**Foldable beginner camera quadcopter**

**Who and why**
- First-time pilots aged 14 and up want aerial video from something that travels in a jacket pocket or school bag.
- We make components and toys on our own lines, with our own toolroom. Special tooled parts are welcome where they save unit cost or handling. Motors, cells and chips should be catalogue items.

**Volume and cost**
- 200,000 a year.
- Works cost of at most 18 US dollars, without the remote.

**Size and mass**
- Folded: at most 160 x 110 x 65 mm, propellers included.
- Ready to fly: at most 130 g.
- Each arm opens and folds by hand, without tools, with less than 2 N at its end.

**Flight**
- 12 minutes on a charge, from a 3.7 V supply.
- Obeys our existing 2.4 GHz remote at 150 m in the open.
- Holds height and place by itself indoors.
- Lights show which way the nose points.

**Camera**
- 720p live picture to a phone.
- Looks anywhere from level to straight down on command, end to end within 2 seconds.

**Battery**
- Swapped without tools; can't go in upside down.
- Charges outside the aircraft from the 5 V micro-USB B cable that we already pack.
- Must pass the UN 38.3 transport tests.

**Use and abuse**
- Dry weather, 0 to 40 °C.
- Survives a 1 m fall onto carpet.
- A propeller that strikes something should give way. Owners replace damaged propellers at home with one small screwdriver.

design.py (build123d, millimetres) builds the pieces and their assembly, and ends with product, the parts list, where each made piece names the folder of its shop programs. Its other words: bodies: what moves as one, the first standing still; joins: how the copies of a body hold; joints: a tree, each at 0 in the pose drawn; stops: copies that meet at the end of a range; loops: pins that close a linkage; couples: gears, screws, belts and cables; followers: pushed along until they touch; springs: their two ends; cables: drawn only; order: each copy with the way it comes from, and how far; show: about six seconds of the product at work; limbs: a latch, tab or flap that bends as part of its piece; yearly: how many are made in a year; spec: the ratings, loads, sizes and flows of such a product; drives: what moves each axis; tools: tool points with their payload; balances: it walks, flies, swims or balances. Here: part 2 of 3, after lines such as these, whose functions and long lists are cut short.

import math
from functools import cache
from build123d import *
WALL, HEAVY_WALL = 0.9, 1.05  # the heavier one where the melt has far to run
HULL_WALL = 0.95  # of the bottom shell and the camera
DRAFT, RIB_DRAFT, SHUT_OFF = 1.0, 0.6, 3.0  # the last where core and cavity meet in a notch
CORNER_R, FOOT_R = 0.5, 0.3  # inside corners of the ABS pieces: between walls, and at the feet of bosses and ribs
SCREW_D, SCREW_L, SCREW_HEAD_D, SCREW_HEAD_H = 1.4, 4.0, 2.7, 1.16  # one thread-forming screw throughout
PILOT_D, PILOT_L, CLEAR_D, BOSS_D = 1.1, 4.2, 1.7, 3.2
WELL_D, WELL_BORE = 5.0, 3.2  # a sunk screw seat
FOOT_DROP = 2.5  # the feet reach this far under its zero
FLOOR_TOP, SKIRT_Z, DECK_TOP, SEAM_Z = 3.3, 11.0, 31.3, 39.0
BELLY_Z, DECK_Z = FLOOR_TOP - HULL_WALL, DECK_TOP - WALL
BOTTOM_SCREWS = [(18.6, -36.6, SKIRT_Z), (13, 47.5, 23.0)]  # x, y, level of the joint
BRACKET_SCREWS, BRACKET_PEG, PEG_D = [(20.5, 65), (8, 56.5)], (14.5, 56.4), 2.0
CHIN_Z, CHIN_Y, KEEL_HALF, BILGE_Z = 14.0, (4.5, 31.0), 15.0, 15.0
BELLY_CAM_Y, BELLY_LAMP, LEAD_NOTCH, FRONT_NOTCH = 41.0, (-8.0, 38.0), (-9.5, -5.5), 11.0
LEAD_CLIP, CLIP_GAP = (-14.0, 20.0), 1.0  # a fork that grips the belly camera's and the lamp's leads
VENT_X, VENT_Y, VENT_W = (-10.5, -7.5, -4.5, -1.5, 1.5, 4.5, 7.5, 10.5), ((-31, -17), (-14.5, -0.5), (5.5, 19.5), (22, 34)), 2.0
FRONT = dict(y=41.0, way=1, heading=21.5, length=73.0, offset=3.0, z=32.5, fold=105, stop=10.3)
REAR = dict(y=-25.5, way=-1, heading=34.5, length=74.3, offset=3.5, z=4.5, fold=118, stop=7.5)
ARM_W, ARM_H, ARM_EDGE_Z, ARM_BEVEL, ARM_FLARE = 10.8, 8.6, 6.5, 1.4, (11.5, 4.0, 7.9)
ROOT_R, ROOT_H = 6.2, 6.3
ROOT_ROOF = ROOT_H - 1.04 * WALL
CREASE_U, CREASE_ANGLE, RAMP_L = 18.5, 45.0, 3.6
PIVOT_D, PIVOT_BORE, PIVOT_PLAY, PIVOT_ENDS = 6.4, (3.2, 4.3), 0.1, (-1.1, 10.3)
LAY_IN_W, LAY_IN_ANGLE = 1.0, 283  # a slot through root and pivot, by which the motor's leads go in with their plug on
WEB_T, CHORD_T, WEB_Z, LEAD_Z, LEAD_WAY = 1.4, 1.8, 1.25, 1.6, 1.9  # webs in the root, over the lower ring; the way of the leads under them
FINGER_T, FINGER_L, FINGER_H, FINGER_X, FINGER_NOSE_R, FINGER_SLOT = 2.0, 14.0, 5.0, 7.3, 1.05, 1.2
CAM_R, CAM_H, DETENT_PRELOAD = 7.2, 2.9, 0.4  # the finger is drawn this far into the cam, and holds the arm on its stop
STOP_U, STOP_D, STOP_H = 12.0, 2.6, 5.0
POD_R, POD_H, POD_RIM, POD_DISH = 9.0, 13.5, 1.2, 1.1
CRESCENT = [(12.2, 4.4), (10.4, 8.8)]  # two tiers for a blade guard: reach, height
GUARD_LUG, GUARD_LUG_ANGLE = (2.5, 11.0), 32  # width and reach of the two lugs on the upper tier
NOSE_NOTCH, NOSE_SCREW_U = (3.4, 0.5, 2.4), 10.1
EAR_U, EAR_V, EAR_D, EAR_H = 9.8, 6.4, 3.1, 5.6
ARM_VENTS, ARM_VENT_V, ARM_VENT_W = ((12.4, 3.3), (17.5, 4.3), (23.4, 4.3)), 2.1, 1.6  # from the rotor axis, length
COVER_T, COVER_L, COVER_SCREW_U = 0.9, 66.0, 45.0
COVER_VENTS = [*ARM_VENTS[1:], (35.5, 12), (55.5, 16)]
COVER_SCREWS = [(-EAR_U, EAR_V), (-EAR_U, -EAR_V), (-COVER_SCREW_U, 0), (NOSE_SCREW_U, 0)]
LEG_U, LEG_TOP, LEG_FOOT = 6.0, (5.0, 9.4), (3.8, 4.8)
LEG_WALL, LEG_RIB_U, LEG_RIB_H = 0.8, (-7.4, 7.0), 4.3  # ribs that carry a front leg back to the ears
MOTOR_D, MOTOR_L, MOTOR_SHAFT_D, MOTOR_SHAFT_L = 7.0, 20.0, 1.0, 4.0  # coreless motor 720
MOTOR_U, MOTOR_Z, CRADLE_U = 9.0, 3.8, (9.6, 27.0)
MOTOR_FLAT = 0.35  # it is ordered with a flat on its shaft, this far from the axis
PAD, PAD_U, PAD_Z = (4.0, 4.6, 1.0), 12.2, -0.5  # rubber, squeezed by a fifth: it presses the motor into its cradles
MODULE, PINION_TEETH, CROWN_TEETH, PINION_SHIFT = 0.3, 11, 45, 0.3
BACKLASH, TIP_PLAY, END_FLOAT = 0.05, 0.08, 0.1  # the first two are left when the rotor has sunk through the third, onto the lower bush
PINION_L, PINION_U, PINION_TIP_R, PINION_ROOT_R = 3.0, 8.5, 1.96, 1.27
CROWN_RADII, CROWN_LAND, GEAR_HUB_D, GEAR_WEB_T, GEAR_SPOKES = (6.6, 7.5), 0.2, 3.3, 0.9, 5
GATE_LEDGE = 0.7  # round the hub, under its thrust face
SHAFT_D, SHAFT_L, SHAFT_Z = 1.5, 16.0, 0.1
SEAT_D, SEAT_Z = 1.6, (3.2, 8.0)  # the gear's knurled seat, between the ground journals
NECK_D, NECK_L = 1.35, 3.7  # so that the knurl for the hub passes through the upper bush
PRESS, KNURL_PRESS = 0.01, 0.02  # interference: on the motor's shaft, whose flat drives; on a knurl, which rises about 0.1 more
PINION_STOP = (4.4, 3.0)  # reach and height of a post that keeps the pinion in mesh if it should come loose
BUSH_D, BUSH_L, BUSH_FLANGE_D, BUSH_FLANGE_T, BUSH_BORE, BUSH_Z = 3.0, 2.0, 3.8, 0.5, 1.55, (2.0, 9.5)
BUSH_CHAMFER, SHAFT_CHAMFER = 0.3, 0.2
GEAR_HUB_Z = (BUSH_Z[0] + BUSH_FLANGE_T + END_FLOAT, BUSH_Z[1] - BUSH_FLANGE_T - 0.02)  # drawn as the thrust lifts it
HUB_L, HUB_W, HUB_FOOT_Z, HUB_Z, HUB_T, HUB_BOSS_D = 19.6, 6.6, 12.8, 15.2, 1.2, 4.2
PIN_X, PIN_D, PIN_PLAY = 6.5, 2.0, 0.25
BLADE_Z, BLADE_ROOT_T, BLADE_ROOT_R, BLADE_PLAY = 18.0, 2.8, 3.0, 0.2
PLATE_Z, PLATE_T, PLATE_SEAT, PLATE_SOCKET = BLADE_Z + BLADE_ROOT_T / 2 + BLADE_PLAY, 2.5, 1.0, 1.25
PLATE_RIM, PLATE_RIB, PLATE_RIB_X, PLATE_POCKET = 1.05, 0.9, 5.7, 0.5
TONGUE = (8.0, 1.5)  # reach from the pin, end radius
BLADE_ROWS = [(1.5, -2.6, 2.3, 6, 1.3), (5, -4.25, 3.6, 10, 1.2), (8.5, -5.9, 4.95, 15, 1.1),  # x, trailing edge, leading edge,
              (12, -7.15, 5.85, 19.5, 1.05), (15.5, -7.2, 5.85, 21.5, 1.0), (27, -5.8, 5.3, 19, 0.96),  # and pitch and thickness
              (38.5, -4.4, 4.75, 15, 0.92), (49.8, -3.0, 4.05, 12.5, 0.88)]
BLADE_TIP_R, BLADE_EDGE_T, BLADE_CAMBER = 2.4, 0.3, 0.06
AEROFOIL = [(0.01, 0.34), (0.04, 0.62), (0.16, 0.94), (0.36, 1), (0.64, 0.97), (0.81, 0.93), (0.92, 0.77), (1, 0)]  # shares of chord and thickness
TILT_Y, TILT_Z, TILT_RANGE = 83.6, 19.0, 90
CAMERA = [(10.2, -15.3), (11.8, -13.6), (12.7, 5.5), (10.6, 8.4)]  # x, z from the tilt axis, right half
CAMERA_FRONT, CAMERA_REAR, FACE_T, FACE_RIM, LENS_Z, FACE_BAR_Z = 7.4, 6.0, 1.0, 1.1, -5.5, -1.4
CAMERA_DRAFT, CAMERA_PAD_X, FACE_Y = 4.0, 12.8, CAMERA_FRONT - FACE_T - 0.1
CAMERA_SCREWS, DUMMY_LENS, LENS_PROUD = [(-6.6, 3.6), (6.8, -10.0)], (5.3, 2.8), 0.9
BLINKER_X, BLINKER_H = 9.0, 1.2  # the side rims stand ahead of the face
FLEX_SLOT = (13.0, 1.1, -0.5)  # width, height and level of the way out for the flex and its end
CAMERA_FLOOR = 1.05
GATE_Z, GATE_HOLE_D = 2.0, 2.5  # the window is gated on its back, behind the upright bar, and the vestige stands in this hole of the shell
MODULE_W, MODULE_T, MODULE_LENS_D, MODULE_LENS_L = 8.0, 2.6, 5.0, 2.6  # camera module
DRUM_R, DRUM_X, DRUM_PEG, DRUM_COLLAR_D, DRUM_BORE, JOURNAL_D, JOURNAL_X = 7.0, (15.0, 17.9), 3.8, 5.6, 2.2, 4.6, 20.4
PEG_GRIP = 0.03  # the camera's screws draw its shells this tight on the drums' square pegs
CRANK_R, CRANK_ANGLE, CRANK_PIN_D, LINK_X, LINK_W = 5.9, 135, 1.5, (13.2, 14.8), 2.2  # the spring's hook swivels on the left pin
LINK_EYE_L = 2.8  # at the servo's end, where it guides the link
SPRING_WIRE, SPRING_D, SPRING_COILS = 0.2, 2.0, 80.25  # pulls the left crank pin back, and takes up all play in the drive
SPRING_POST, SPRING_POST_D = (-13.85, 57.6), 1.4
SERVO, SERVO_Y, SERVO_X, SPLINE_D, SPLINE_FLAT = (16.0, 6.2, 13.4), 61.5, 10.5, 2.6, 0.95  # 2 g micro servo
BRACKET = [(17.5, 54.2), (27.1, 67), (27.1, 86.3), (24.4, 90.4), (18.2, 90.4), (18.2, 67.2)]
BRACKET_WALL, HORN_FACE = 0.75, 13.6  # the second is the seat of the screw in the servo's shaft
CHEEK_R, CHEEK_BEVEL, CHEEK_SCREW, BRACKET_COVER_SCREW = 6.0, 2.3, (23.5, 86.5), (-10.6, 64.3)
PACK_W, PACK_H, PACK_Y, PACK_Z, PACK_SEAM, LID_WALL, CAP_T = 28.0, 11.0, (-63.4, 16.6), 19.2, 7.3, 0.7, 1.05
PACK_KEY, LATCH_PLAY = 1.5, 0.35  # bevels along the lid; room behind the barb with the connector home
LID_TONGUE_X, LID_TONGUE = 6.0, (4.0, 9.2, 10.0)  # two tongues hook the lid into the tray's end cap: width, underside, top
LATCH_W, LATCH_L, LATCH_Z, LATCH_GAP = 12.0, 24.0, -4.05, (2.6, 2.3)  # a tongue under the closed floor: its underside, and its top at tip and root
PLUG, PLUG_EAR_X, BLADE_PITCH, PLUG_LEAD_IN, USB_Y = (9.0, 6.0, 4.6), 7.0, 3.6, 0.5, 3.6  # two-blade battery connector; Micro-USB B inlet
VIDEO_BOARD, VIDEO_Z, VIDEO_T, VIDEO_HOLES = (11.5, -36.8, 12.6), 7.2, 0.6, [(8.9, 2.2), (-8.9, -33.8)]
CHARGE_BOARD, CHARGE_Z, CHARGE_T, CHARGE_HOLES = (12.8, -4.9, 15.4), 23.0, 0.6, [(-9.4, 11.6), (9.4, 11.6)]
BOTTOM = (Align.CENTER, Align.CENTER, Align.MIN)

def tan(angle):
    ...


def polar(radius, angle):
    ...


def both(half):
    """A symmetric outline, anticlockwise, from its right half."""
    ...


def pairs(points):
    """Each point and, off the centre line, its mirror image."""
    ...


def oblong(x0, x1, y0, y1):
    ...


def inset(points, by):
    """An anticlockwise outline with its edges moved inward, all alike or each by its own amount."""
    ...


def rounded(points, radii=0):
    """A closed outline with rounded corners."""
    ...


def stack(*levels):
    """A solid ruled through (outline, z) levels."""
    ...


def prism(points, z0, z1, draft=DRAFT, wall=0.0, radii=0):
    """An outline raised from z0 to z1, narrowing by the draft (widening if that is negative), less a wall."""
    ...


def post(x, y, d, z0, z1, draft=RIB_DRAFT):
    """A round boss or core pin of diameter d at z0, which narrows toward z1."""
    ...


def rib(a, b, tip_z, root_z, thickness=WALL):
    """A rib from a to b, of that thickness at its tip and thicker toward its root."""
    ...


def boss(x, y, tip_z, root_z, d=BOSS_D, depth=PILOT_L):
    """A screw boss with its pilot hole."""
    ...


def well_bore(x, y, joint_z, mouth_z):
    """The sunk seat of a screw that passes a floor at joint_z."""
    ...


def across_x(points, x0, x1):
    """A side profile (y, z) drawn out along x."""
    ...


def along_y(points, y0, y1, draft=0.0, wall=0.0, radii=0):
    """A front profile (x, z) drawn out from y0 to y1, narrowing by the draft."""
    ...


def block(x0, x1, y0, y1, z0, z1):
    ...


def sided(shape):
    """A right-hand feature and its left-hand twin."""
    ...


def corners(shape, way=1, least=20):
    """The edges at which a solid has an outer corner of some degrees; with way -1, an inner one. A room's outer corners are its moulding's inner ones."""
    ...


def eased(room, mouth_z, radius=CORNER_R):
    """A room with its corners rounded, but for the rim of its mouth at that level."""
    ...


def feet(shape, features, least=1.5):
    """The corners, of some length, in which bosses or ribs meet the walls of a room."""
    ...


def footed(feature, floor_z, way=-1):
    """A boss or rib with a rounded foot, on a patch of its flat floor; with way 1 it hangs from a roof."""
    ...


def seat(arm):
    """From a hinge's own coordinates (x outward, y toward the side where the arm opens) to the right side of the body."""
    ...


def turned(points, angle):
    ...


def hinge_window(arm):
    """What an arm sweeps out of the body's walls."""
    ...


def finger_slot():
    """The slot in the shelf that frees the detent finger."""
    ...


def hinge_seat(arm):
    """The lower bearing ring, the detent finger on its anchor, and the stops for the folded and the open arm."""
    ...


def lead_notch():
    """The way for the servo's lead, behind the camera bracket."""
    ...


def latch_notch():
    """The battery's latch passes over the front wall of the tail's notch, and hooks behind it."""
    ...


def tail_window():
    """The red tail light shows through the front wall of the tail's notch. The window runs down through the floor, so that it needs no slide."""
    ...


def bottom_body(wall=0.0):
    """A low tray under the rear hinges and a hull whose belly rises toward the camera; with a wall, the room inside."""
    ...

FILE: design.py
def make_bottom_shell():
    floor = CHIN_Z + HULL_WALL
    with BuildPart() as room:
        add(bottom_body(HULL_WALL))
        fillet([edge for edge in corners(room.part) if edge.bounding_box().min.Z < PACK_Z - 0.2], CORNER_R)
        wells = [post(x, y, WELL_D, z, 0, -RIB_DRAFT) for x, y, z in pairs(BOTTOM_SCREWS)]
        fittings = [boss(x, y, VIDEO_Z, 0, depth=3.9) for x, y in VIDEO_HOLES]
        fittings += [post(-x, y, 2.0, VIDEO_Z, 0, -DRAFT) for x, y in VIDEO_HOLES]
        fittings += [post(LEAD_CLIP[0] + side * (CLIP_GAP + 1.6) / 2, LEAD_CLIP[1], 1.5, floor + 1.0, 0, -RIB_DRAFT) for side in (1, -1)]
        fittings += [post(0, BELLY_CAM_Y, MODULE_LENS_D + 2.1, CHIN_Z + 0.3 + MODULE_LENS_L, 0, -DRAFT), post(*BELLY_LAMP, 5.0, floor + 3.2, 0, -DRAFT)]
        add([*wells, *fittings], mode=Mode.SUBTRACT)
        fillet(feet(room.part, [*wells, *fittings]), FOOT_R)
        add(sided(rib((MODULE_W / 2 + 0.6, BELLY_CAM_Y - 1), (MODULE_W / 2 + 0.6, BELLY_CAM_Y + 1), floor + 4, 0)), mode=Mode.SUBTRACT)
    with BuildPart() as shell:
        add(bottom_body())
        add(room.part, mode=Mode.SUBTRACT)
        add([*sided(seat(REAR)(hinge_window(REAR))), *sided(seat(REAR)(finger_slot()))], mode=Mode.SUBTRACT)
        add([twin for feature in hinge_seat(REAR) for twin in sided(seat(REAR)(feature))])
        add([well_bore(x, y, z, 0) for x, y, z in pairs(BOTTOM_SCREWS)], mode=Mode.SUBTRACT)
        add([lead_notch(), latch_notch(), tail_window()], mode=Mode.SUBTRACT)
        add([post(0, BELLY_CAM_Y, MODULE_LENS_D + 0.1, 0, floor + 3, 0), post(*BELLY_LAMP, 3.06, 0, floor + 4, 0)], mode=Mode.SUBTRACT)
        with BuildSketch():
            for y0, y1 in VENT_Y:
                with Locations(*[(x, (y0 + y1) / 2) for x in VENT_X]):
                    SlotOverall(y1 - y0, VENT_W, rotation=90)
        extrude(amount=floor + 0.5, mode=Mode.SUBTRACT)
    return shell.part


# ---------------------------------------------------------------- arms: x along the arm from its pivot, z = 0 at the rim

def beam_outline(arm, by):
    """The beam in plan, from the root's flare to the pod's."""
    length, middle = arm["length"], arm["offset"]
    outer, inner, (start, end, half) = middle + ARM_W / 2, middle - ARM_W / 2, ARM_FLARE
    points = [(-4.2, 4.2), (-3, -3), (3.6, -4.8), (10, inner), (length - start, inner), (length - end, middle - half),
              (length - end, middle + half), (length - start, outer), (1.5, outer)]
    return rounded(inset(points, by), [0, 0, 0, 4, 22, 0, 0, 22, 3])


def crescent(reach, by):
    """A tier of the pod's nose in plan, about the rotor axis."""
    return rounded(inset([(-1, -8.6), (reach, -7.9), (reach, 7.9), (-1, 8.6)], by), [0, 7.9 - by, 7.9 - by, 0])


def arm_solids(arm, wall):
    """Beam, root and the two tiers of the pod's nose, each less a wall."""
    pod, foot = Pos(arm["length"], arm["offset"], 0), -wall
    levels = [(foot, foot * tan(DRAFT)), (ARM_EDGE_Z - wall * 0.3, ARM_EDGE_Z * tan(DRAFT)), (ARM_H - wall, ARM_BEVEL - wall * 0.4)]
    ramp = rounded([(-40, ROOT_H), (0, ROOT_H), (RAMP_L, ARM_H + 0.1), (RAMP_L + 10, ARM_H + 0.1), (RAMP_L + 10, 12), (-40, 12)], [0, 0, 7, 0, 0, 0])
    with BuildPart() as beam:
        add(stack(*[(beam_outline(arm, by + wall), z) for z, by in levels]))
        add(Pos(CREASE_U + wall / 2, arm["offset"], -wall * 1.04) * Rot(0, 0, -CREASE_ANGLE) * across_x(ramp, -30, 30), mode=Mode.SUBTRACT)
    tiers = [pod * stack((crescent(reach, wall), foot), (crescent(reach, wall + high * tan(2)), high - wall)) for reach, high in CRESCENT]
    return [beam.solid(), post(0, 0, 2 * (ROOT_R - wall), foot, ROOT_H - wall * 1.04, DRAFT), *tiers]


@cache
def arm_body(front, wall=0.0, radius=0.0):
    """An arm as one solid; with a wall, the room inside it, whose roofs are rounded by the radius."""
    arm = FRONT if front else REAR
    drum = post(0, 0, 2 * (POD_R - wall), -wall, POD_H - POD_DISH - wall, DRAFT) if wall else pod_drum()
    with BuildPart() as body:
        for solid in (*arm_solids(arm, wall), Pos(arm["length"], arm["offset"], 0) * drum):
            add(eased(solid, -wall, radius))
    return body.part


def pod_drum():
    """The gear pod, with a rounded rim and a dished roof."""
    top_r, floor = POD_R - POD_H * tan(DRAFT), POD_H - POD_DISH
    profile = [(0, 0), (POD_R, 0), (top_r, POD_H), (top_r - POD_RIM - 0.2, POD_H), (top_r - POD_RIM - 0.8, floor), (0, floor)]
    return Solid.revolve(Face(Plane.XZ * rounded(profile, [0, 0, 1.0, 0.4, 0.4, 0])), 360, Axis.Z)


def detent_cam(arm):
    """A raised land on the root. The finger's nose rests against one of its two ramps at each end of the fold."""
    first, touch = 180 - arm["heading"], FINGER_X + DETENT_PRELOAD - FINGER_NOSE_R * math.sqrt(2)
    ramp = [(ROOT_R - 0.3, ROOT_R - 0.3 - touch), (CAM_R - 0.05, CAM_R - 0.05 - touch)]
    a, b = turned(ramp, first)
    d, c = turned([(r, -t) for r, t in ramp], first + arm["fold"])
    middle = first + arm["fold"] / 2
    edges = [Edge.make_line(a, b), Edge.make_three_point_arc(b, polar(CAM_R, middle), c), Edge.make_line(c, d),
             Edge.make_three_point_arc(d, polar(ROOT_R - 0.5, middle), a)]
    return Solid.extrude(Face(Wire(edges)), (0, 0, CAM_H))


def motor_bed(width, length):
    """The room for a round body along the arm, open downward."""
    half, flare = width / 2, width / 2 + 6 * tan(3)
    edges = [Edge.make_three_point_arc((half, MOTOR_Z), (0, MOTOR_Z + half), (-half, MOTOR_Z)),
             *Wire.make_polygon([(-half, MOTOR_Z), (-flare, MOTOR_Z - 6), (flare, MOTOR_Z - 6), (half, MOTOR_Z)], close=False).edges()]
    return across_x(Wire(edges), -length, 0)


def arm_vents(z, rows=ARM_VENTS):
    with BuildSketch(Plane.XY.offset(z)) as vents:
        for u, length in rows:
            with Locations((-u, ARM_VENT_V), (-u, -ARM_VENT_V)):
                RectangleRounded(length, ARM_VENT_W, 0.55)
    return vents.sketch


def guard_notch():
    width, depth, floor = NOSE_NOTCH
    reach, top = CRESCENT[0]
    return prism(oblong(reach - depth, reach + 1, -width / 2, width / 2), floor, top + 0.1, -DRAFT)


def guard_lugs():
    """Two upright lugs on the upper tier of the pod's nose."""
    width, reach = GUARD_LUG
    plans = [turned(oblong(POD_R - WALL / 2, reach, -width / 2, width / 2), side * GUARD_LUG_ANGLE) for side in (1, -1)]
    return [prism(plan, CRESCENT[0][1] - 0.4, CRESCENT[1][1] + 0.3, 2, radii=[0, 0.5, 0.5, 0]) for plan in plans]


def lay_in_slot(end_z, wall=0.0):
    """Half of the slot for the motor's leads, from the pivot's waist up or down."""
    return prism(turned(oblong(0, 2 * ROOT_R, -LAY_IN_W / 2, LAY_IN_W / 2), LAY_IN_ANGLE), ROOT_H - 0.5, end_z, -RIB_DRAFT, wall)


def root_webs(arm):
    """Webs that lead the forces of both stops into the pivot."""
    outer, inner, roof = arm["offset"] + ARM_W / 2, arm["offset"] - ARM_W / 2, ROOT_ROOF + 0.4
    stop, way = (arm["stop"] - 1, outer), arm["offset"] - 1
    strut = rib((0, 0), stop, 0.1, roof, WEB_T) - post(0, 0, PIVOT_D + 3, WEB_Z, -1, -DRAFT)
    tie = rib(stop, (STOP_U, inner), 0.1, roof, WEB_T) - prism(oblong(0, 20, way - LEAD_WAY / 2, way + LEAD_WAY / 2), LEAD_Z - 0.3, -1, -SHUT_OFF)
    chord = rib((PIVOT_D / 2, -ROOT_R), (PIVOT_D / 2, PIVOT_D / 2 * outer / stop[0] - 0.4), WEB_Z, roof, CHORD_T)  # bridges the notch in the slotted pivot
    pivot = post(0, 0, PIVOT_D + 0.11, ROOT_H - 0.5, PIVOT_ENDS[0] + 0.3, 0.55)
    return [footed(web, ROOT_ROOF, 1) for web in (pivot, strut, tie, chord, rib((0, 0), polar(ROOT_R, 215), WEB_Z, roof))]


@cache
def build_arm(front):
    """An arm whose beam lies to the left of its pivot."""
    arm = FRONT if front else REAR
    pod, (low, high), roof = Pos(arm["length"], arm["offset"], 0), PIVOT_ENDS, ARM_H + 1
    across = lambda u, tip_z, thickness=WALL: rib((-u, -9), (-u, 9), tip_z, roof, thickness)
    with BuildPart() as room:
        add(arm_body(front, WALL, CORNER_R))
        ribs = [across(u, MOTOR_Z - 0.8, HEAVY_WALL + 0.4 * (u < PAD_U)) - motor_bed(MOTOR_D, 40) for u in CRADLE_U]
        ribs += [across(MOTOR_U + MOTOR_L + 0.55, MOTOR_Z + 1.8), post(0, 0, BUSH_D + 2 * WALL, BUSH_Z[1], POD_H, -DRAFT)]
        ribs = [pod * fitting for fitting in ribs]
        add(ribs, mode=Mode.SUBTRACT)
        fillet(feet(room.part, ribs), FOOT_R)
        fittings = [across(MOTOR_U - 0.53, 1.4) - motor_bed(2 * PINION_TIP_R + 0.6, 40), post(NOSE_SCREW_U, 0, BOSS_D + 0.4, 0, roof, -RIB_DRAFT)]
        fittings += [rib((-EAR_U, side * 4.9), (-EAR_U, side * 9), 0, roof, 2.8) for side in (1, -1)]
        fittings += [footed(boss(-COVER_SCREW_U, 0, 0, roof, depth=6), ARM_H - WALL, 1)]
        for fitting in [*(pod * fitting for fitting in fittings), *root_webs(arm)]:
            add(fitting, mode=Mode.SUBTRACT)
    with BuildPart() as body:
        add(arm_body(front))
        add([pod * post(-EAR_U, side * EAR_V, EAR_D, 0, EAR_H, 2) for side in (1, -1)])
        add([detent_cam(arm), *(pod * lug for lug in guard_lugs())])
        add(room.part, mode=Mode.SUBTRACT)
        # Hollow pivot, notched and slotted for the motor leads
        add([post(0, 0, PIVOT_D + 0.11, ROOT_H - 0.5, low + 0.3, 0.55), post(0, 0, PIVOT_D - 0.03, low + 0.3, low, 45),
             post(0, 0, PIVOT_D + 0.01, ROOT_H - 0.5, high - 0.3, 0.55), post(0, 0, PIVOT_D - 0.08, high - 0.3, high, 45)])
        add([post(0, 0, PIVOT_BORE[0], ROOT_H - 0.5, low - 1, -0.55), post(0, 0, PIVOT_BORE[1], ROOT_H - 0.5, high + 1, -0.55),
             prism(oblong(0, (PIVOT_D + CHORD_T) / 2 + 0.1, -LEAD_WAY / 2, LEAD_WAY / 2), LEAD_Z + 0.6, low - 1, -DRAFT)], mode=Mode.SUBTRACT)
        add([lay_in_slot(low - 1), lay_in_slot(high + 1)], mode=Mode.SUBTRACT)
        holes = [post(-EAR_U, side * EAR_V, PILOT_D + 0.06, -1, PILOT_L, 0.55) for side in (1, -1)]
        holes += [post(0, 0, BUSH_D - KNURL_PRESS, BUSH_Z[1] - 1, BUSH_Z[1] + BUSH_L, 0), post(0, 0, SHAFT_D + 0.9, BUSH_Z[1], POD_H, 0)]
        holes += [post(NOSE_SCREW_U, 0, PILOT_D + 0.06, -1, SCREW_L - COVER_T + 0.5, 0.55), guard_notch()]
        add([pod * hole for hole in holes], mode=Mode.SUBTRACT)
        extrude(pod * arm_vents(ARM_H - WALL - 0.4), amount=2, mode=Mode.SUBTRACT)
    return body.part


def mirrored(shape):
    with BuildPart() as twin:
        add(shape)
        mirror(about=Plane.XZ, mode=Mode.REPLACE)
    return twin.part


def make_front_right_arm():
    return build_arm(True)


def make_front_left_arm():
    return mirrored(build_arm(True))


def make_rear_left_arm():
    return build_arm(False)


def make_rear_right_arm():
    return mirrored(build_arm(False))


def leg(arm, wall=0.0):
    """A tapered leg under the pod's nose, or the core in it."""
    section = lambda u, size, r: rounded(inset(oblong(u - size[0] / 2, u + size[0] / 2, -size[1] / 2, size[1] / 2), wall), r - wall)
    top = LEG_TOP if arm is FRONT else (LEG_FOOT[0] + 1.2, LEG_FOOT[1] + 1.6)
    return stack((section(LEG_U, top, 2.3), wall * 0.7 - COVER_T / 2), (section(LEG_U + 0.2, LEG_FOOT, 1.6), wall * 1.3 - arm["z"] - FOOT_DROP))


def pad_pocket(wall=0.0):
    """The seat of the motor's pad; with a wall, the blister under it."""
    length, width, _ = PAD
    return prism(oblong(-PAD_U - length / 2, -PAD_U + length / 2, -width / 2, width / 2), PAD_Z - wall, 0.1 - wall / 2, -SHUT_OFF, -0.1 - wall)


def make_pad():
    with BuildPart() as pad:
        Box(*PAD, align=BOTTOM)
    return pad.part


def build_cover(arm):
    """The underside of an arm, about the rotor axis: lower bush seat, motor pad and saddle, lips and leg."""
    half, (start, end, flare) = ARM_W / 2 - 0.1, ARM_FLARE
    with BuildPart() as cover:
        with BuildSketch():
            add(Face(rounded([(-COVER_L, -half), (-start, -half), (-end, -flare), (-end, flare), (-start, half), (-COVER_L, half)], [1.5, 22, 0, 0, 22, 1.5])))
            add(Face(crescent(CRESCENT[0][0], 0)))
            Circle(POD_R)
            with Locations((-EAR_U, EAR_V), (-EAR_U, -EAR_V)):
                Circle(EAR_D / 2)
            with Locations(*COVER_SCREWS):
                Circle(CLEAR_D / 2, mode=Mode.SUBTRACT)
            add(arm_vents(0, COVER_VENTS), mode=Mode.SUBTRACT)
        extrude(amount=COVER_T, dir=(0, 0, -1))
        add(leg(arm))
        if arm is FRONT:
            add([rib(*[(u, side * (LEG_TOP[1] - LEG_WALL) / 2) for u in LEG_RIB_U], LEG_RIB_H, -0.4, LEG_WALL) for side in (1, -1)])
            add(rib(*[(LEG_U - LEG_TOP[0] / 2 + LEG_WALL / 4, side * (LEG_TOP[1] - LEG_WALL) / 2) for side in (1, -1)], LEG_RIB_H - 1, -0.4, LEG_WALL))
        add(leg(arm, LEG_WALL), mode=Mode.SUBTRACT)
        inner = ARM_W / 2 - WALL - 0.15
        add(rib((-CRADLE_U[1], -inner), (-CRADLE_U[1], inner), MOTOR_Z - 0.9, -0.4))
        add(Solid.make_cylinder(MOTOR_D / 2, MOTOR_L, Plane((-MOTOR_U, 0, MOTOR_Z), z_dir=(-1, 0, 0))), mode=Mode.SUBTRACT)
        add(pad_pocket(LEG_WALL))
        add(pad_pocket(), mode=Mode.SUBTRACT)
        add([rib((-COVER_L + 10, side * (inner - LEG_WALL / 2)), (-COVER_SCREW_U + 9, side * (inner - LEG_WALL / 2)), 1.0, -0.4, LEG_WALL) for side in (1, -1)])
        with BuildSketch():  # pilot inside the pod's wall
            Circle(POD_R - WALL - 0.1)
            Circle(POD_R - 2 * WALL - 0.1, mode=Mode.SUBTRACT)
            with Locations((-1, 0)):
                Rectangle(6, 20, mode=Mode.INTERSECT)
        extrude(amount=1.0)
        add([post(0, 0, BUSH_D + 2 * WALL, BUSH_Z[0], -0.4, -DRAFT), post(-PINION_STOP[0], 0, 1.4, PINION_STOP[1], -0.4, -DRAFT)])
        add([post(0, 0, BUSH_D - KNURL_PRESS, BUSH_Z[0] + 1, BUSH_Z[0] - BUSH_L - 0.05, 0), post(0, 0, BUSH_D + 0.5, BUSH_Z[0] + 0.05, BUSH_Z[0] - 0.3, 45)], mode=Mode.SUBTRACT)
    return cover.part


def make_front_cover():
    return build_cover(FRONT)


def make_rear_cover():
    return build_cover(REAR)


# ---------------------------------------------------------------- rotor drive

PITCH_R, BASE_R = MODULE * PINION_TEETH / 2, MODULE * PINION_TEETH / 2 * math.cos(math.radians(20))
RATIO = CROWN_TEETH / PINION_TEETH


def half_tooth(radius):
    """Half the angle, in radians, that a pinion tooth fills at that radius."""
    involute = lambda angle: math.tan(angle) - angle
    thickness = MODULE * (math.pi / 2 + 2 * PINION_SHIFT * tan(20)) - 0.03
    return thickness / (2 * PITCH_R) + involute(math.radians(20)) - involute(math.acos(min(BASE_R / radius, 1)))


def make_pinion():
    flank = lambda side: [polar(r, side * math.degrees(half_tooth(r))) for r in (BASE_R, (BASE_R + PINION_TIP_R) / 2, PINION_TIP_R)]
    foot = lambda side: polar(PINION_ROOT_R - 0.2, side * math.degrees(half_tooth(BASE_R)))
    with BuildSketch() as tooth:
        with BuildLine():
            Polyline(flank(1)[0], foot(1), foot(-1), flank(-1)[0])
            ThreePointArc(flank(-1))
            Line(flank(-1)[2], flank(1)[2])
            ThreePointArc(flank(1))
        make_face()
    with BuildPart() as pinion:
        with BuildSketch():
            Circle(PINION_ROOT_R)
            with PolarLocations(0, PINION_TEETH):
                add(tooth.sketch)
        extrude(amount=PINION_L)
        with BuildSketch():  # a bore with a flat
            Circle((MOTOR_SHAFT_D - PRESS) / 2)
            split(bisect_by=Plane.YZ.offset(PRESS / 2 - MOTOR_FLAT))
        extrude(amount=PINION_L, mode=Mode.SUBTRACT)
    return pinion.part


CROWN_TIP_Z, CROWN_ROOT_Z = (MOTOR_Z + radius + TIP_PLAY + END_FLOAT for radius in (PINION_ROOT_R, PINION_TIP_R))


def crown_tooth():
    """A face-gear tooth: at each radius, the rack that the pinion's involute rolls on. Outward its tip is cut back before it comes to a point."""
    sections = []
    for radius in (CROWN_RADII[0], sum(CROWN_RADII) / 2, CROWN_RADII[1]):
        rolling = radius / RATIO
        slope = math.tan(math.acos(BASE_R / rolling))
        thickness = 2 * math.pi * radius / CROWN_TEETH - 2 * rolling * half_tooth(rolling) - BACKLASH - 2 * END_FLOAT * slope
        half = lambda z: thickness / 2 + (z - MOTOR_Z - rolling) * slope
        tip = max(CROWN_TIP_Z, MOTOR_Z + rolling + (CROWN_LAND - thickness) / (2 * slope))
        sections.append(Plane.YZ.offset(radius) * rounded(both([(half(tip), tip), (half(CROWN_ROOT_Z), CROWN_ROOT_Z)])))
    return Solid.make_loft(sections, ruled=True)


def make_crown_gear():
    low, high = GEAR_HUB_Z
    with BuildPart() as gear:
        with BuildSketch(Plane.XY.offset(CROWN_ROOT_Z)):
            Circle(CROWN_RADII[1] + 0.1)
            Circle(CROWN_RADII[0] - 0.5, mode=Mode.SUBTRACT)
            with PolarLocations(CROWN_RADII[0] / 2, GEAR_SPOKES):
                Rectangle(CROWN_RADII[0], 1.5)
            Circle(GEAR_HUB_D / 2 + GATE_LEDGE + 0.1)
        extrude(amount=GEAR_WEB_T)
        with PolarLocations(0, CROWN_TEETH):
            add(crown_tooth())
        add([post(0, 0, GEAR_HUB_D, CROWN_ROOT_Z + 0.5, end, DRAFT) for end in (low, high)])
        add(post(0, 0, GEAR_HUB_D + 2 * GATE_LEDGE, CROWN_ROOT_Z + 0.5, high - 0.2, DRAFT))
        add([post(0, 0, SEAT_D - KNURL_PRESS, low, high, 0), post(0, 0, SEAT_D + 0.6, high + 0.05, high - 0.35, 45)], mode=Mode.SUBTRACT)
    return gear.part


def shaft_profile(stock=0.0):
    """Radius and height, from the lower end round to the upper; with stock, before the journals are ground."""
    body, seat_r, neck, shoulder = SHAFT_D / 2 + stock, SEAT_D / 2, NECK_D / 2, SHAFT_L - NECK_L
    low, high = (z - SHAFT_Z for z in SEAT_Z)
    return [(0, 0), (SHAFT_D / 2 - SHAFT_CHAMFER, 0), (body, SHAFT_CHAMFER + stock), (body, low), (seat_r, low), (seat_r, high), (body, high),
            (body, shoulder - SHAFT_CHAMFER), (neck, shoulder), (neck, SHAFT_L - SHAFT_CHAMFER), (neck - SHAFT_CHAMFER / 2, SHAFT_L), (0, SHAFT_L)]


def make_shaft():
    with BuildPart() as shaft:
        with BuildSketch(Plane.XZ):
            Polygon(*shaft_profile(), align=None)
        revolve(axis=Axis.Z)
    return shaft.part


def make_bush():
    """The flange's face at z = 0, the body below it."""
    with BuildPart() as bush:
        Cylinder(BUSH_FLANGE_D / 2, BUSH_FLANGE_T, align=BOTTOM)
        Cylinder(BUSH_D / 2, BUSH_L, align=(Align.CENTER, Align.CENTER, Align.MAX))
        chamfer(bush.edges().filter_by(GeomType.CIRCLE).sort_by(Axis.Z)[0], BUSH_CHAMFER)
        Hole(BUSH_BORE / 2)
        chamfer(bush.edges().filter_by(GeomType.CIRCLE).group_by(Axis.Z)[-1].sort_by(SortBy.RADIUS)[0], BUSH_CHAMFER)
    return bush.part


def make_motor():
    """The can of a 720 coreless motor: front face at z = 0."""
    with BuildPart() as can:
        Cylinder(MOTOR_D / 2, MOTOR_L, align=(Align.CENTER, Align.CENTER, Align.MAX))
        fillet(can.edges().filter_by(GeomType.CIRCLE), 0.3)
        Cylinder(1.1, 0.3, align=BOTTOM)
        Cylinder(MOTOR_SHAFT_D / 2 + 0.02, 2 * (MOTOR_L - 3), mode=Mode.SUBTRACT)
    return can.part


def make_motor_shaft():
    with BuildPart() as shaft:
        with Locations((0, 0, 3.05 - MOTOR_L)):
            Cylinder(MOTOR_SHAFT_D / 2, MOTOR_L - 3.05 + MOTOR_SHAFT_L, align=BOTTOM)
        chamfer(shaft.edges().sort_by(Axis.Z)[-1], 0.1)
        add(block(MOTOR_FLAT, 1, -1, 1, MOTOR_U - PINION_U - 0.05, MOTOR_SHAFT_L + 1), mode=Mode.SUBTRACT)
    return shaft.part

# ---------------------------------------------------------------- propellers: z = 0 at the arm's rim, blades about their pins

def make_hub():
    with BuildPart() as hub:
        with BuildSketch(Plane.XY.offset(HUB_Z)):
            SlotOverall(HUB_L, HUB_W)
        extrude(amount=HUB_T)
        fillet(hub.edges().group_by(Axis.Z)[0], 0.4)
        add([post(0, 0, HUB_BOSS_D, HUB_Z + 0.5, end, DRAFT) for end in (HUB_FOOT_Z, PLATE_Z)])
        for x in (PIN_X, -PIN_X):
            add([post(x, 0, PIN_D + 0.04, HUB_Z + 0.5, PLATE_Z + 0.85, 0.55), post(x, 0, PIN_D - 0.06, PLATE_Z + 0.85, PLATE_Z + 1.15, 45)])
        add([post(0, 0, NECK_D - KNURL_PRESS, HUB_FOOT_Z, SHAFT_Z + SHAFT_L, 0), post(0, 0, NECK_D + 0.6, HUB_FOOT_Z - 0.05, HUB_FOOT_Z + 0.35, 45),
             post(0, 0, PILOT_D + 0.06, PLATE_Z + 1, HUB_Z, 0.55)], mode=Mode.SUBTRACT)
    return hub.part


def make_hub_plate():
    """Eight pockets lie between its rim, a spine, two cross ribs and the ring round the screw."""
    with BuildPart() as plate:
        with BuildSketch():
            SlotOverall(HUB_L, HUB_W)
        extrude(amount=PLATE_T, taper=2)
        fillet(plate.edges().group_by(Axis.Z)[-1], 0.4)
        with BuildSketch(Plane.XY.offset(PLATE_T)):
            SlotOverall(HUB_L - 2 * PLATE_RIM, HUB_W - 2 * PLATE_RIM)
            Rectangle(HUB_L, PLATE_RIB, mode=Mode.SUBTRACT)
            with Locations((PLATE_RIB_X, 0), (-PLATE_RIB_X, 0)):
                Rectangle(PLATE_RIB, HUB_W, mode=Mode.SUBTRACT)
            Circle(SCREW_HEAD_D / 2 + PLATE_RIM, mode=Mode.SUBTRACT)
        extrude(amount=-PLATE_POCKET, mode=Mode.SUBTRACT)
        with Locations((0, 0, PLATE_T)):
            CounterBoreHole(CLEAR_D / 2, SCREW_HEAD_D / 2 + 0.1, PLATE_T - PLATE_SEAT)
        with Locations((PIN_X, 0), (-PIN_X, 0)):
            Cylinder(PIN_D / 2 + 0.06, PLATE_SOCKET, align=BOTTOM, mode=Mode.SUBTRACT)
    return plate.part


def camber_line(row, share, lift=0.0):
    """The point at a share of the chord behind the leading edge, lifted off the section's middle line."""
    x, trailing, leading, pitch, _ = row
    y = leading - share * (leading - trailing)
    return x, y, y * tan(pitch) + BLADE_CAMBER * (leading - trailing) * (4 * share * (1 - share) - 0.5) + lift


def aerofoil(row):
    """A round nose, and a tail that closes to a thin edge."""
    half = [(share, max(fullness * row[-1], BLADE_EDGE_T) / 2) for share, fullness in AEROFOIL]
    sides = [*((share, -lift) for share, lift in reversed(half)), (0, 0), *half]
    points = [camber_line(row, share, lift) for share, lift in sides]
    outline = Edge.make_spline(points, parameters=[math.copysign(math.sqrt(share), lift) for share, lift in sides])
    return Wire([outline, Edge.make_line(points[-1], points[0])])


def blade_tip():
    """The sections of the tip, which rounds off and thins."""
    x, trailing, leading, pitch, thickness = BLADE_ROWS[-1]
    arc = [polar(BLADE_TIP_R, angle) for angle in (0, 38, 76)]
    return [(x + out, trailing + BLADE_TIP_R - across, leading - BLADE_TIP_R + across, pitch, thickness - out**2 / 30) for across, out in arc]


def blade_lofts(section):
    """Neck, shoulder, the long outer part and the tip."""
    return [Solid.make_loft([section(row) for row in rows]) for rows in (BLADE_ROWS[:3], BLADE_ROWS[2:5], BLADE_ROWS[4:], blade_tip())]


@cache
def make_ccw_blade():
    """Turns anticlockwise seen from above: the leading edge, toward +y, is the high one."""
    reach, end_r = TONGUE
    with BuildPart() as blade:
        add(blade_lofts(aerofoil))
        with BuildSketch(Plane.XY.offset(-BLADE_ROOT_T / 2)):
            Circle(BLADE_ROOT_R)
            add(Face(rounded([(0, -BLADE_ROOT_R + 0.01), (2.5, -BLADE_ROOT_R), (reach, -end_r), (reach, end_r), (2.5, BLADE_ROOT_R), (0, BLADE_ROOT_R - 0.01)],
                             [0, 6, end_r * 0.9, end_r * 0.9, 6, 0])))
        extrude(amount=BLADE_ROOT_T, dir=(0, 0, 1))
        Hole((PIN_D + PIN_PLAY) / 2)
    return blade.part


def make_cw_blade():
    return mirrored(make_ccw_blade())


# ---------------------------------------------------------------- camera: origin on the tilt axis, looking along +y

SPRING_Y, SPRING_Z = SPRING_POST[1] + SPRING_POST_D / 2 + 0.5, TILT_Z + polar(CRANK_R, CRANK_ANGLE)[1]
SPRING_L = round(TILT_Y + polar(CRANK_R, CRANK_ANGLE)[0] - CRANK_PIN_D / 2 - SPRING_Y, 2)


def round_x(y, z, d, x0, x1, draft=0.0):
    """A pin or bore along x."""
    return Plane.YZ * post(y, z, d, x0, x1, draft)


def facing(shape):
    """A feature drawn along z, laid along -y."""
    return Plane.XZ * shape


def diamond(across, x0, x1):
    """A square along x that stands on a corner."""
    half = across / math.sqrt(2)
    return across_x([(half, 0), (0, half), (-half, 0), (0, -half)], x0, x1)


def camera_room(depth, wall):
    """The room inside a half of the camera, whose floor lies at y = depth."""
    way = math.copysign(1, depth)
    room = prism(inset(both(CAMERA), -tan(CAMERA_DRAFT)), way, way * CAMERA_FLOOR * wall / HULL_WALL - depth, CAMERA_DRAFT, wall)
    return facing(eased(room, way, CORNER_R + (HULL_WALL - wall) / 2))


def drum_seats():
    return diamond(DRUM_PEG - PEG_GRIP, -15, 15)


def camera_half(depth, floor):
    """A cup from the joint to y = depth, with half of each drum's square seat."""
    with BuildPart() as cup:
        add(along_y(both(CAMERA), 0, depth, CAMERA_DRAFT, radii=1.2))
        add(round_x(0, 0, DRUM_COLLAR_D + 1.6, -CAMERA_PAD_X, CAMERA_PAD_X) & block(-15, 15, 0, math.copysign(2.9, depth), -5, 5))
        add([camera_room(floor, HULL_WALL), drum_seats()], mode=Mode.SUBTRACT)
    return cup.part


def face_outline(play=0.0):
    return inset(both(CAMERA), FACE_RIM + CAMERA_FRONT * tan(CAMERA_DRAFT) + play)


def make_camera_front():
    seat_y, beyond = FACE_Y + LENS_PROUD - MODULE_LENS_L, CAMERA_FRONT + BLINKER_H + 1
    with BuildPart() as shell:
        add(camera_half(CAMERA_FRONT + BLINKER_H, FACE_Y))
        add(facing(eased(prism(face_outline(), -FACE_Y, -beyond, -1, radii=0.6), -beyond, FOOT_R)), mode=Mode.SUBTRACT)
        add(along_y(oblong(-BLINKER_X, BLINKER_X, -20, 20), CAMERA_FRONT, beyond, -45), mode=Mode.SUBTRACT)
        add([facing(footed(boss(x, z, 0, 0.4 - FACE_Y), CAMERA_FLOOR - FACE_Y)) for x, z in CAMERA_SCREWS])
        add(facing(footed(post(0, LENS_Z, MODULE_LENS_D + 2.4, -seat_y, 0.4 - FACE_Y, -DRAFT), CAMERA_FLOOR - FACE_Y)))
        add([facing(rib((x, LENS_Z - 1), (x, LENS_Z + 1), 2 - seat_y, 0.4 - FACE_Y, HEAVY_WALL)) for x in (-MODULE_W / 2 - 0.7, MODULE_W / 2 + 0.7)])
        for x, z in ((3.5, CAMERA[-1][1] - HULL_WALL - 0.25), (-5, CAMERA[0][1] + HULL_WALL + 0.25)):  # tabs that locate the rear shell
            way = math.copysign(1, z)
            add(facing(rib((x, z - way * 1.3), (x, z), 1.0, 0.4 - FACE_Y, HEAVY_WALL) + rib((x, z - way), (x, z + way * 0.5), 0, 0.4 - FACE_Y, HEAVY_WALL)))
        add([facing(post(0, z, d, 0, -CAMERA_FRONT, 0)) for z, d in ((LENS_Z, MODULE_LENS_D + 0.1), (GATE_Z, GATE_HOLE_D))], mode=Mode.SUBTRACT)
    return shell.part


def make_camera_rear():
    with BuildPart() as shell:
        add(camera_half(-CAMERA_REAR, -CAMERA_REAR))
        pin_y, pin_z = polar(CRANK_R, CRANK_ANGLE)  # pads close the gap at the ends of the crank pins, and keep the spring's loop on
        add(sided(along_y(oblong(CAMERA_PAD_X - 0.9, CAMERA_PAD_X, pin_z - 1, pin_z + 1), 0, pin_y - 0.9, RIB_DRAFT)))
        add([facing(footed(post(x, z, WELL_D, 0, CAMERA_REAR - 0.4, -RIB_DRAFT), CAMERA_REAR - CAMERA_FLOOR, 1)) for x, z in CAMERA_SCREWS])
        add([facing(well_bore(x, z, 0, CAMERA_REAR + 1)) for x, z in CAMERA_SCREWS], mode=Mode.SUBTRACT)
        with BuildSketch(Plane.XZ.offset(CAMERA_REAR)):
            with Locations((0, FLEX_SLOT[2])):
                RectangleRounded(*FLEX_SLOT[:2], 0.4)
        extrude(amount=-1.5, mode=Mode.SUBTRACT)
    return shell.part


def make_faceplate():
    """Three fields between a T of raised bars, each with a lens ring; the upper two hold dummy lenses. Its back at z = 0, y up."""
    with BuildPart() as plate:
        add(prism(face_outline(0.08), 0, FACE_T, 2, radii=0.6))
        chamfer(plate.edges().group_by(Axis.Z)[0], FOOT_R)
        with BuildSketch(Plane.XY.offset(FACE_T)):
            with Locations((0, FACE_BAR_Z)):
                Rectangle(20, 1.0)
                Rectangle(1.0, 7.6, align=(Align.CENTER, Align.MIN))
        extrude(amount=0.3, taper=20)
        add([post(x, y, MODULE_LENS_D + 1.6, FACE_T, FACE_T + 0.3, 30) for x, y in [(0, LENS_Z), *pairs([DUMMY_LENS])]])
        for x, y in pairs([DUMMY_LENS]):
            add(post(x, y, MODULE_LENS_D + 0.1, FACE_T + 0.3, FACE_T + 0.05, 30), mode=Mode.SUBTRACT)
            add(post(x, y, 3.0, FACE_T, FACE_T + 0.3, 60))
        with Locations((0, LENS_Z)):
            Hole(MODULE_LENS_D / 2 + 0.1)
    return plate.part


def crank_pin(root, tip):
    chamfer_x = tip - math.copysign(0.3, tip - root)
    return round_x(*polar(CRANK_R, CRANK_ANGLE), CRANK_PIN_D, root, chamfer_x) + round_x(*polar(CRANK_R, CRANK_ANGLE), CRANK_PIN_D, chamfer_x, tip, 45)


def make_drum():
    """A trunnion along x: square peg, collar, dished disc with the crank pin, hollow journal."""
    inner, outer = DRUM_X
    with BuildPart() as drum:
        add(round_x(0, 0, 2 * DRUM_R, inner, outer, 3))
        add(round_x(0, 0, 2 * DRUM_R - 2.0, outer + 0.1, inner + 1.1, 3), mode=Mode.SUBTRACT)
        add([round_x(0, 0, JOURNAL_D + 1.4, outer + 0.15, inner + 0.5, -DRAFT), round_x(0, 0, JOURNAL_D, outer, JOURNAL_X - 0.3),
             round_x(0, 0, JOURNAL_D, JOURNAL_X - 0.3, JOURNAL_X, 45), round_x(0, 0, DRUM_COLLAR_D, CAMERA_PAD_X, inner + 0.5)])
        add(diamond(DRUM_PEG, CAMERA_PAD_X - 2.4, LINK_X[0]))
        add(crank_pin(inner + 0.5, CAMERA_PAD_X + 0.1))
        add([round_x(0, 0, DRUM_BORE, inner + 0.5, end, -RIB_DRAFT) for end in (10, JOURNAL_X + 1)], mode=Mode.SUBTRACT)
    return drum.part


def make_link():
    """Eyes at the origin and one link length along x."""
    length = TILT_Y - SERVO_Y
    with BuildPart() as link:
        with BuildSketch():
            Rectangle(length, LINK_W, align=(Align.MIN, Align.CENTER))
            with Locations((0, 0), (length, 0)):
                Circle(CRANK_PIN_D / 2 + 0.95)
        extrude(amount=LINK_X[1] - LINK_X[0])
        Cylinder(CRANK_PIN_D / 2 + 0.95, LINK_EYE_L, align=BOTTOM)
        with Locations((0, 0), (length, 0)):
            Hole(CRANK_PIN_D / 2 + 0.06)
    return link.part


def spline_flat():
    return block(SERVO_X + 0.1, LINK_X[1], -2, 2, -2, -SPLINE_FLAT)


def make_horn():
    """The servo's crank, about its shaft along x."""
    face = LINK_X[0] - 0.2
    with BuildPart() as horn:
        with BuildSketch(Plane.YZ.offset(face)):
            SlotCenterPoint(polar(CRANK_R / 2, CRANK_ANGLE), polar(CRANK_R, CRANK_ANGLE), 3.4)
        extrude(amount=-1.2)
        add([round_x(0, 0, SPLINE_D + 2.2, HORN_FACE, SERVO_X + 0.3), crank_pin(face - 0.5, LINK_X[0] + LINK_EYE_L + 0.3)])
        add([round_x(0, 0, SPLINE_D + 0.04, SERVO_X, HORN_FACE - 0.9) - spline_flat(), round_x(0, 0, CLEAR_D, SERVO_X, HORN_FACE + 1)], mode=Mode.SUBTRACT)
    return horn.part


def make_servo():
    """The case, about its output shaft along x."""
    length, thickness, height = SERVO
    with BuildPart() as case:
        with Locations((SERVO_X, 0, -thickness / 2)):
            Box(length, thickness, height, align=(Align.MAX, Align.CENTER, Align.MIN))
        fillet(case.edges().filter_by(Axis.X), 0.6)
        add(round_x(0, 0, SPLINE_D + 0.06, SERVO_X - 4, SERVO_X + 1), mode=Mode.SUBTRACT)
    return case.part


def make_servo_shaft():
    with BuildPart() as shaft:
        end = HORN_FACE - 0.9
        add([round_x(0, 0, SPLINE_D, SERVO_X - 3.95, end - 0.2), round_x(0, 0, SPLINE_D, end - 0.2, end, 45)])
        add([spline_flat(), round_x(0, 0, PILOT_D, end + 1, end - PILOT_L)], mode=Mode.SUBTRACT)
    return shaft.part


def make_tilt_spring():
    """The coils of a tension spring from the bracket's post to the crank pin, with a hook round each."""
    with BuildPart() as spring:
        Cylinder(SPRING_D / 2, SPRING_L, align=BOTTOM)
        Hole(SPRING_D / 2 - SPRING_WIRE)
    return spring.part


def make_camera_module():
    """Its lens along +z from the front of its base."""
    with BuildPart() as module:
        Box(MODULE_W, MODULE_W, MODULE_T, align=(Align.CENTER, Align.CENTER, Align.MAX))
        Cylinder(MODULE_LENS_D / 2, MODULE_LENS_L, align=BOTTOM)
        add(post(0, 0, MODULE_LENS_D - 1, MODULE_LENS_L, MODULE_LENS_L - 0.6, 60), mode=Mode.SUBTRACT)
    return module.part


def make_belly_camera():
    """The same lens holder as the nose camera's, with a USB bridge on its back."""
    with BuildPart() as module:
        add(make_camera_module())
        with Locations((0, 0, -MODULE_T)):
            Box(5, 5, 0.8, align=(Align.CENTER, Align.CENTER, Align.MAX))
    return module.part


@cache
def bracket_body(upper, wall=0.0):
    """Half of the U that carries the camera, from its joint up or down; with a wall, the room inside."""
    way, radius = 1 if upper else -1, CHEEK_R - wall
    end = DECK_Z if upper else TILT_Z - CHEEK_R
    nose = lambda angle: (TILT_Y + polar(radius, angle)[0], TILT_Z + way * polar(radius, angle)[1])
    slope = 11.5 if upper else 0.0
    roof = [(71 - wall * 0.3, 27.7 - wall * 1.0), (68 - wall * 0.4, end - wall)] if upper else []
    points = [nose(90 - slope), *roof, (50, end - way * wall), (50, TILT_Z - way), (nose(0)[0], TILT_Z - way), nose(0)]
    side = Wire([Edge.make_three_point_arc(nose(0), nose(45), nose(90 - slope)), *Wire.make_polygon(points, close=False).edges()])
    with BuildPart() as body:
        add(prism(inset(both(BRACKET), -wall * tan(DRAFT)), TILT_Z - way * wall, end + way, DRAFT, wall))
        add(across_x(side, -30, 30), mode=Mode.INTERSECT)
        edge = lambda y: TILT_Z + way * (CHEEK_R + (TILT_Y - y) * tan(slope) - CHEEK_BEVEL - wall * 1.45)
        bevel = [Wire.make_polygon([(BRACKET[1][0] + 1, y, edge(y) - way), (BRACKET[1][0] + 1, y, edge(y) + way * 9), (BRACKET[1][0] - 9, y, edge(y) + way * 9)]) for y in (50, 92)]
        add(sided(Solid.make_loft(bevel, ruled=True)), mode=Mode.SUBTRACT)
    return body.part


def bearing_pads(end):
    """Thickened inner walls, in which the journals run."""
    return sided(rib((BRACKET[4][0] + 1.0, TILT_Y - 3.6), (BRACKET[4][0] + 1.0, TILT_Y + 3.6), TILT_Z, end, 2.0))


def journal_bore():
    return round_x(TILT_Y, TILT_Z, JOURNAL_D + 0.2, -JOURNAL_X - 0.3, JOURNAL_X + 0.3)


def bracket_notches():
    """Ways for the tilt link and the spring through the front wall, and for the servo's lead through the rear wall."""
    spans = [(SERVO_X + 0.8, LINK_X[0] + LINK_EYE_L + 0.5), (SPRING_POST[0] - SPRING_D / 2 - 0.4, SPRING_POST[0] + SPRING_D / 2 + 0.4)]
    return [*(prism(oblong(*span, 65.5, 70), TILT_Z + CRANK_R + 2.2, TILT_Z - 1, [-DRAFT, -SHUT_OFF] * 2) for span in spans),
            prism(oblong(*LEAD_NOTCH, 40, 55.6), TILT_Z + 4, TILT_Z - 1, [-DRAFT, -SHUT_OFF] * 2)]


def servo_mouth(z):
    length, thickness, _ = SERVO
    return prism(oblong(SERVO_X - length, SERVO_X, SERVO_Y - thickness / 2, SERVO_Y + thickness / 2), z + 1.0, z - 0.1, -28)


def bracket_pilots(wider=0.0):
    return [post(x, y, PILOT_D + 0.06 + 2 * wider, DECK_Z + 1, DECK_Z - PILOT_L + 0.4 - wider, 0.55) for x, y in pairs(BRACKET_SCREWS)]


def make_bracket():
    length, thickness, height = SERVO
    with BuildPart() as room:
        add(bracket_body(True, BRACKET_WALL))
        fittings = [post(x, y, WELL_D, TILT_Z, DECK_Z, -RIB_DRAFT) for x, y in pairs([CHEEK_SCREW])]
        fittings += [boss(*BRACKET_COVER_SCREW, TILT_Z, DECK_Z, depth=8), *bearing_pads(DECK_Z)]
        fittings += [post(x, y, BOSS_D, DECK_Z - PILOT_L - BRACKET_WALL + 0.4, DECK_Z, -RIB_DRAFT) for x, y in pairs(BRACKET_SCREWS)]
        fittings += [post(*SPRING_POST, SPRING_POST_D, SPRING_Z - 0.5, DECK_Z, -RIB_DRAFT), post(*SPRING_POST, SPRING_POST_D + 1.0, SPRING_Z + 0.5, DECK_Z, -RIB_DRAFT)]
        # The servo's pocket: the case wedges between tapered ribs with a lead-in
        for x in (SERVO_X - 5.4, SERVO_X - length + 3):
            fittings += [rib((x, SERVO_Y + side * (thickness / 2 + 0.07)), (x, SERVO_Y + side * 9), TILT_Z + 2, DECK_Z) - servo_mouth(TILT_Z + 2) for side in (1, -1)]
        fittings += [rib((x, SERVO_Y - 2), (x, SERVO_Y + 2), DECK_Z - 3.4, DECK_Z, 1.2) - servo_mouth(DECK_Z - 3.4) for x in (SERVO_X + 0.7, SERVO_X - length - 0.7)]
        add(fittings, mode=Mode.SUBTRACT)
    with BuildPart() as bracket:
        add(bracket_body(True))
        add(room.part, mode=Mode.SUBTRACT)
        add([post(x, y, PEG_D, DECK_Z - 0.4, DECK_TOP + 0.4, DRAFT) for x, y in pairs([BRACKET_PEG])])
        add([well_bore(x, y, TILT_Z, DECK_Z) for x, y in pairs([CHEEK_SCREW])], mode=Mode.SUBTRACT)
        add([journal_bore(), *bracket_notches(), *bracket_pilots()], mode=Mode.SUBTRACT)
    return bracket.part


def make_bracket_cover():
    length, thickness, height = SERVO
    low = TILT_Z - CHEEK_R
    walls = [(BRACKET[4][0] + BRACKET_WALL + 0.15, 1), (BRACKET[1][0] - BRACKET_WALL - 0.15, -1)]
    tabs = lambda sunk, tip_z, root_z: [tab for x, way in walls for tab in sided(rib((x - way * sunk, 74), (x + way * 1.3, 74), tip_z, root_z))]
    with BuildPart() as room:
        add(bracket_body(False, BRACKET_WALL))
        fittings = [boss(x, y, TILT_Z, low, depth=3.7) for x, y in pairs([CHEEK_SCREW])]
        fittings += [post(*BRACKET_COVER_SCREW, WELL_D, TILT_Z, low, -RIB_DRAFT), *bearing_pads(low), *tabs(0.6, TILT_Z, low)]
        fittings += [rib((x, SERVO_Y - 2), (x, SERVO_Y + 2), TILT_Z - thickness / 2, low) for x in (SERVO_X - 3, SERVO_X - length + 3)]
        add(fittings, mode=Mode.SUBTRACT)
    with BuildPart() as cover:
        add(bracket_body(False))
        add(room.part, mode=Mode.SUBTRACT)
        add(tabs(0, TILT_Z + 1, TILT_Z - 0.2))  # they locate it inside the bracket's walls
        add(post(*SPRING_POST, SPRING_POST_D + 0.6, SPRING_Z - 0.6, low + 0.4, -RIB_DRAFT))  # keeps the spring's loop on its post
        add([well_bore(*BRACKET_COVER_SCREW, TILT_Z, low - 1), journal_bore()], mode=Mode.SUBTRACT)
    return cover.part


# ---------------------------------------------------------------- battery module: origin under the middle of its rear face

PACK_L, BOARD_UP = PACK_Y[1] - PACK_Y[0], CHARGE_Z - PACK_Z
WELL_Z = BOARD_UP + CHARGE_T + 0.03  # where the lid's wells meet the tray's bosses


def pack_half(end, wall=0.0, rear=0.0):
    way = math.copysign(1, end - PACK_SEAM)
    half = prism(oblong(-PACK_W / 2, PACK_W / 2, rear, PACK_L), PACK_SEAM - way * wall, end - way * wall, DRAFT, wall, [1.5 - wall] * 2 + [2.2 - wall] * 2)
    top = PACK_W / 2 - PACK_KEY - 0.1
    return half & along_y(both([(top + PACK_H + 5, -5), (top - 3, PACK_H + 3)]), rear - 1, PACK_L + 1, wall=wall)


def socket_window():
    top = BOARD_UP + CHARGE_T
    return block(-PLUG[0] / 2 - 0.15, PLUG[0] / 2 + 0.15, PACK_L - 2, PACK_L + 12, top - 0.05, top + PLUG[2] + 0.1)


def usb_window():
    y = USB_Y - PACK_Y[0]
    return prism(oblong(PACK_W / 2 - 2, PACK_W / 2 + 12, y - 4.2, y + 4.2), BOARD_UP + CHARGE_T - 0.1, PACK_SEAM + 1, -DRAFT)


def tray_room(wall):
    """The room inside the tray, whose rear wall is the foot of the end cap."""
    plan = inset(oblong(-PACK_W / 2, PACK_W / 2, 0, PACK_L), [CAP_T * wall / WALL, *[wall + 0.02] * 3])
    room = prism(plan, PACK_SEAM, wall, [RIB_DRAFT, *[DRAFT] * 3], radii=[1.6 - wall] * 2 + [2.2 - wall] * 2)
    return eased(room, PACK_SEAM, CORNER_R + WALL - wall)


def cap_windows():
    width, low, high = LID_TONGUE
    return sided(along_y(oblong(LID_TONGUE_X - width / 2 - 0.1, LID_TONGUE_X + width / 2 + 0.1, low - 0.1, high + 0.05), CAP_T + 0.1, -20, -RIB_DRAFT))


def latch_block(rear):
    """The latch and its root as one solid."""
    root = LATCH_L + 1.6
    return prism(both([(LATCH_W / 2 + (root - rear) * tan(RIB_DRAFT) - 0.2, rear), (LATCH_W / 2 - 0.2, root)]), 0.2, LATCH_Z)


def latch_gap():
    """The wedge between the floor, which is the latch's stop, and the latch."""
    (tip, root), rise = LATCH_GAP, LATCH_L * tan(RIB_DRAFT)
    wedge = [(-LATCH_L, root - 2 * tip), (LATCH_L, -root), (LATCH_L, -rise), (-LATCH_L, rise)]
    return across_x(rounded(wedge, [0, 0.7, 0.7, 0]), -LATCH_W, LATCH_W) & latch_block(-LATCH_L)
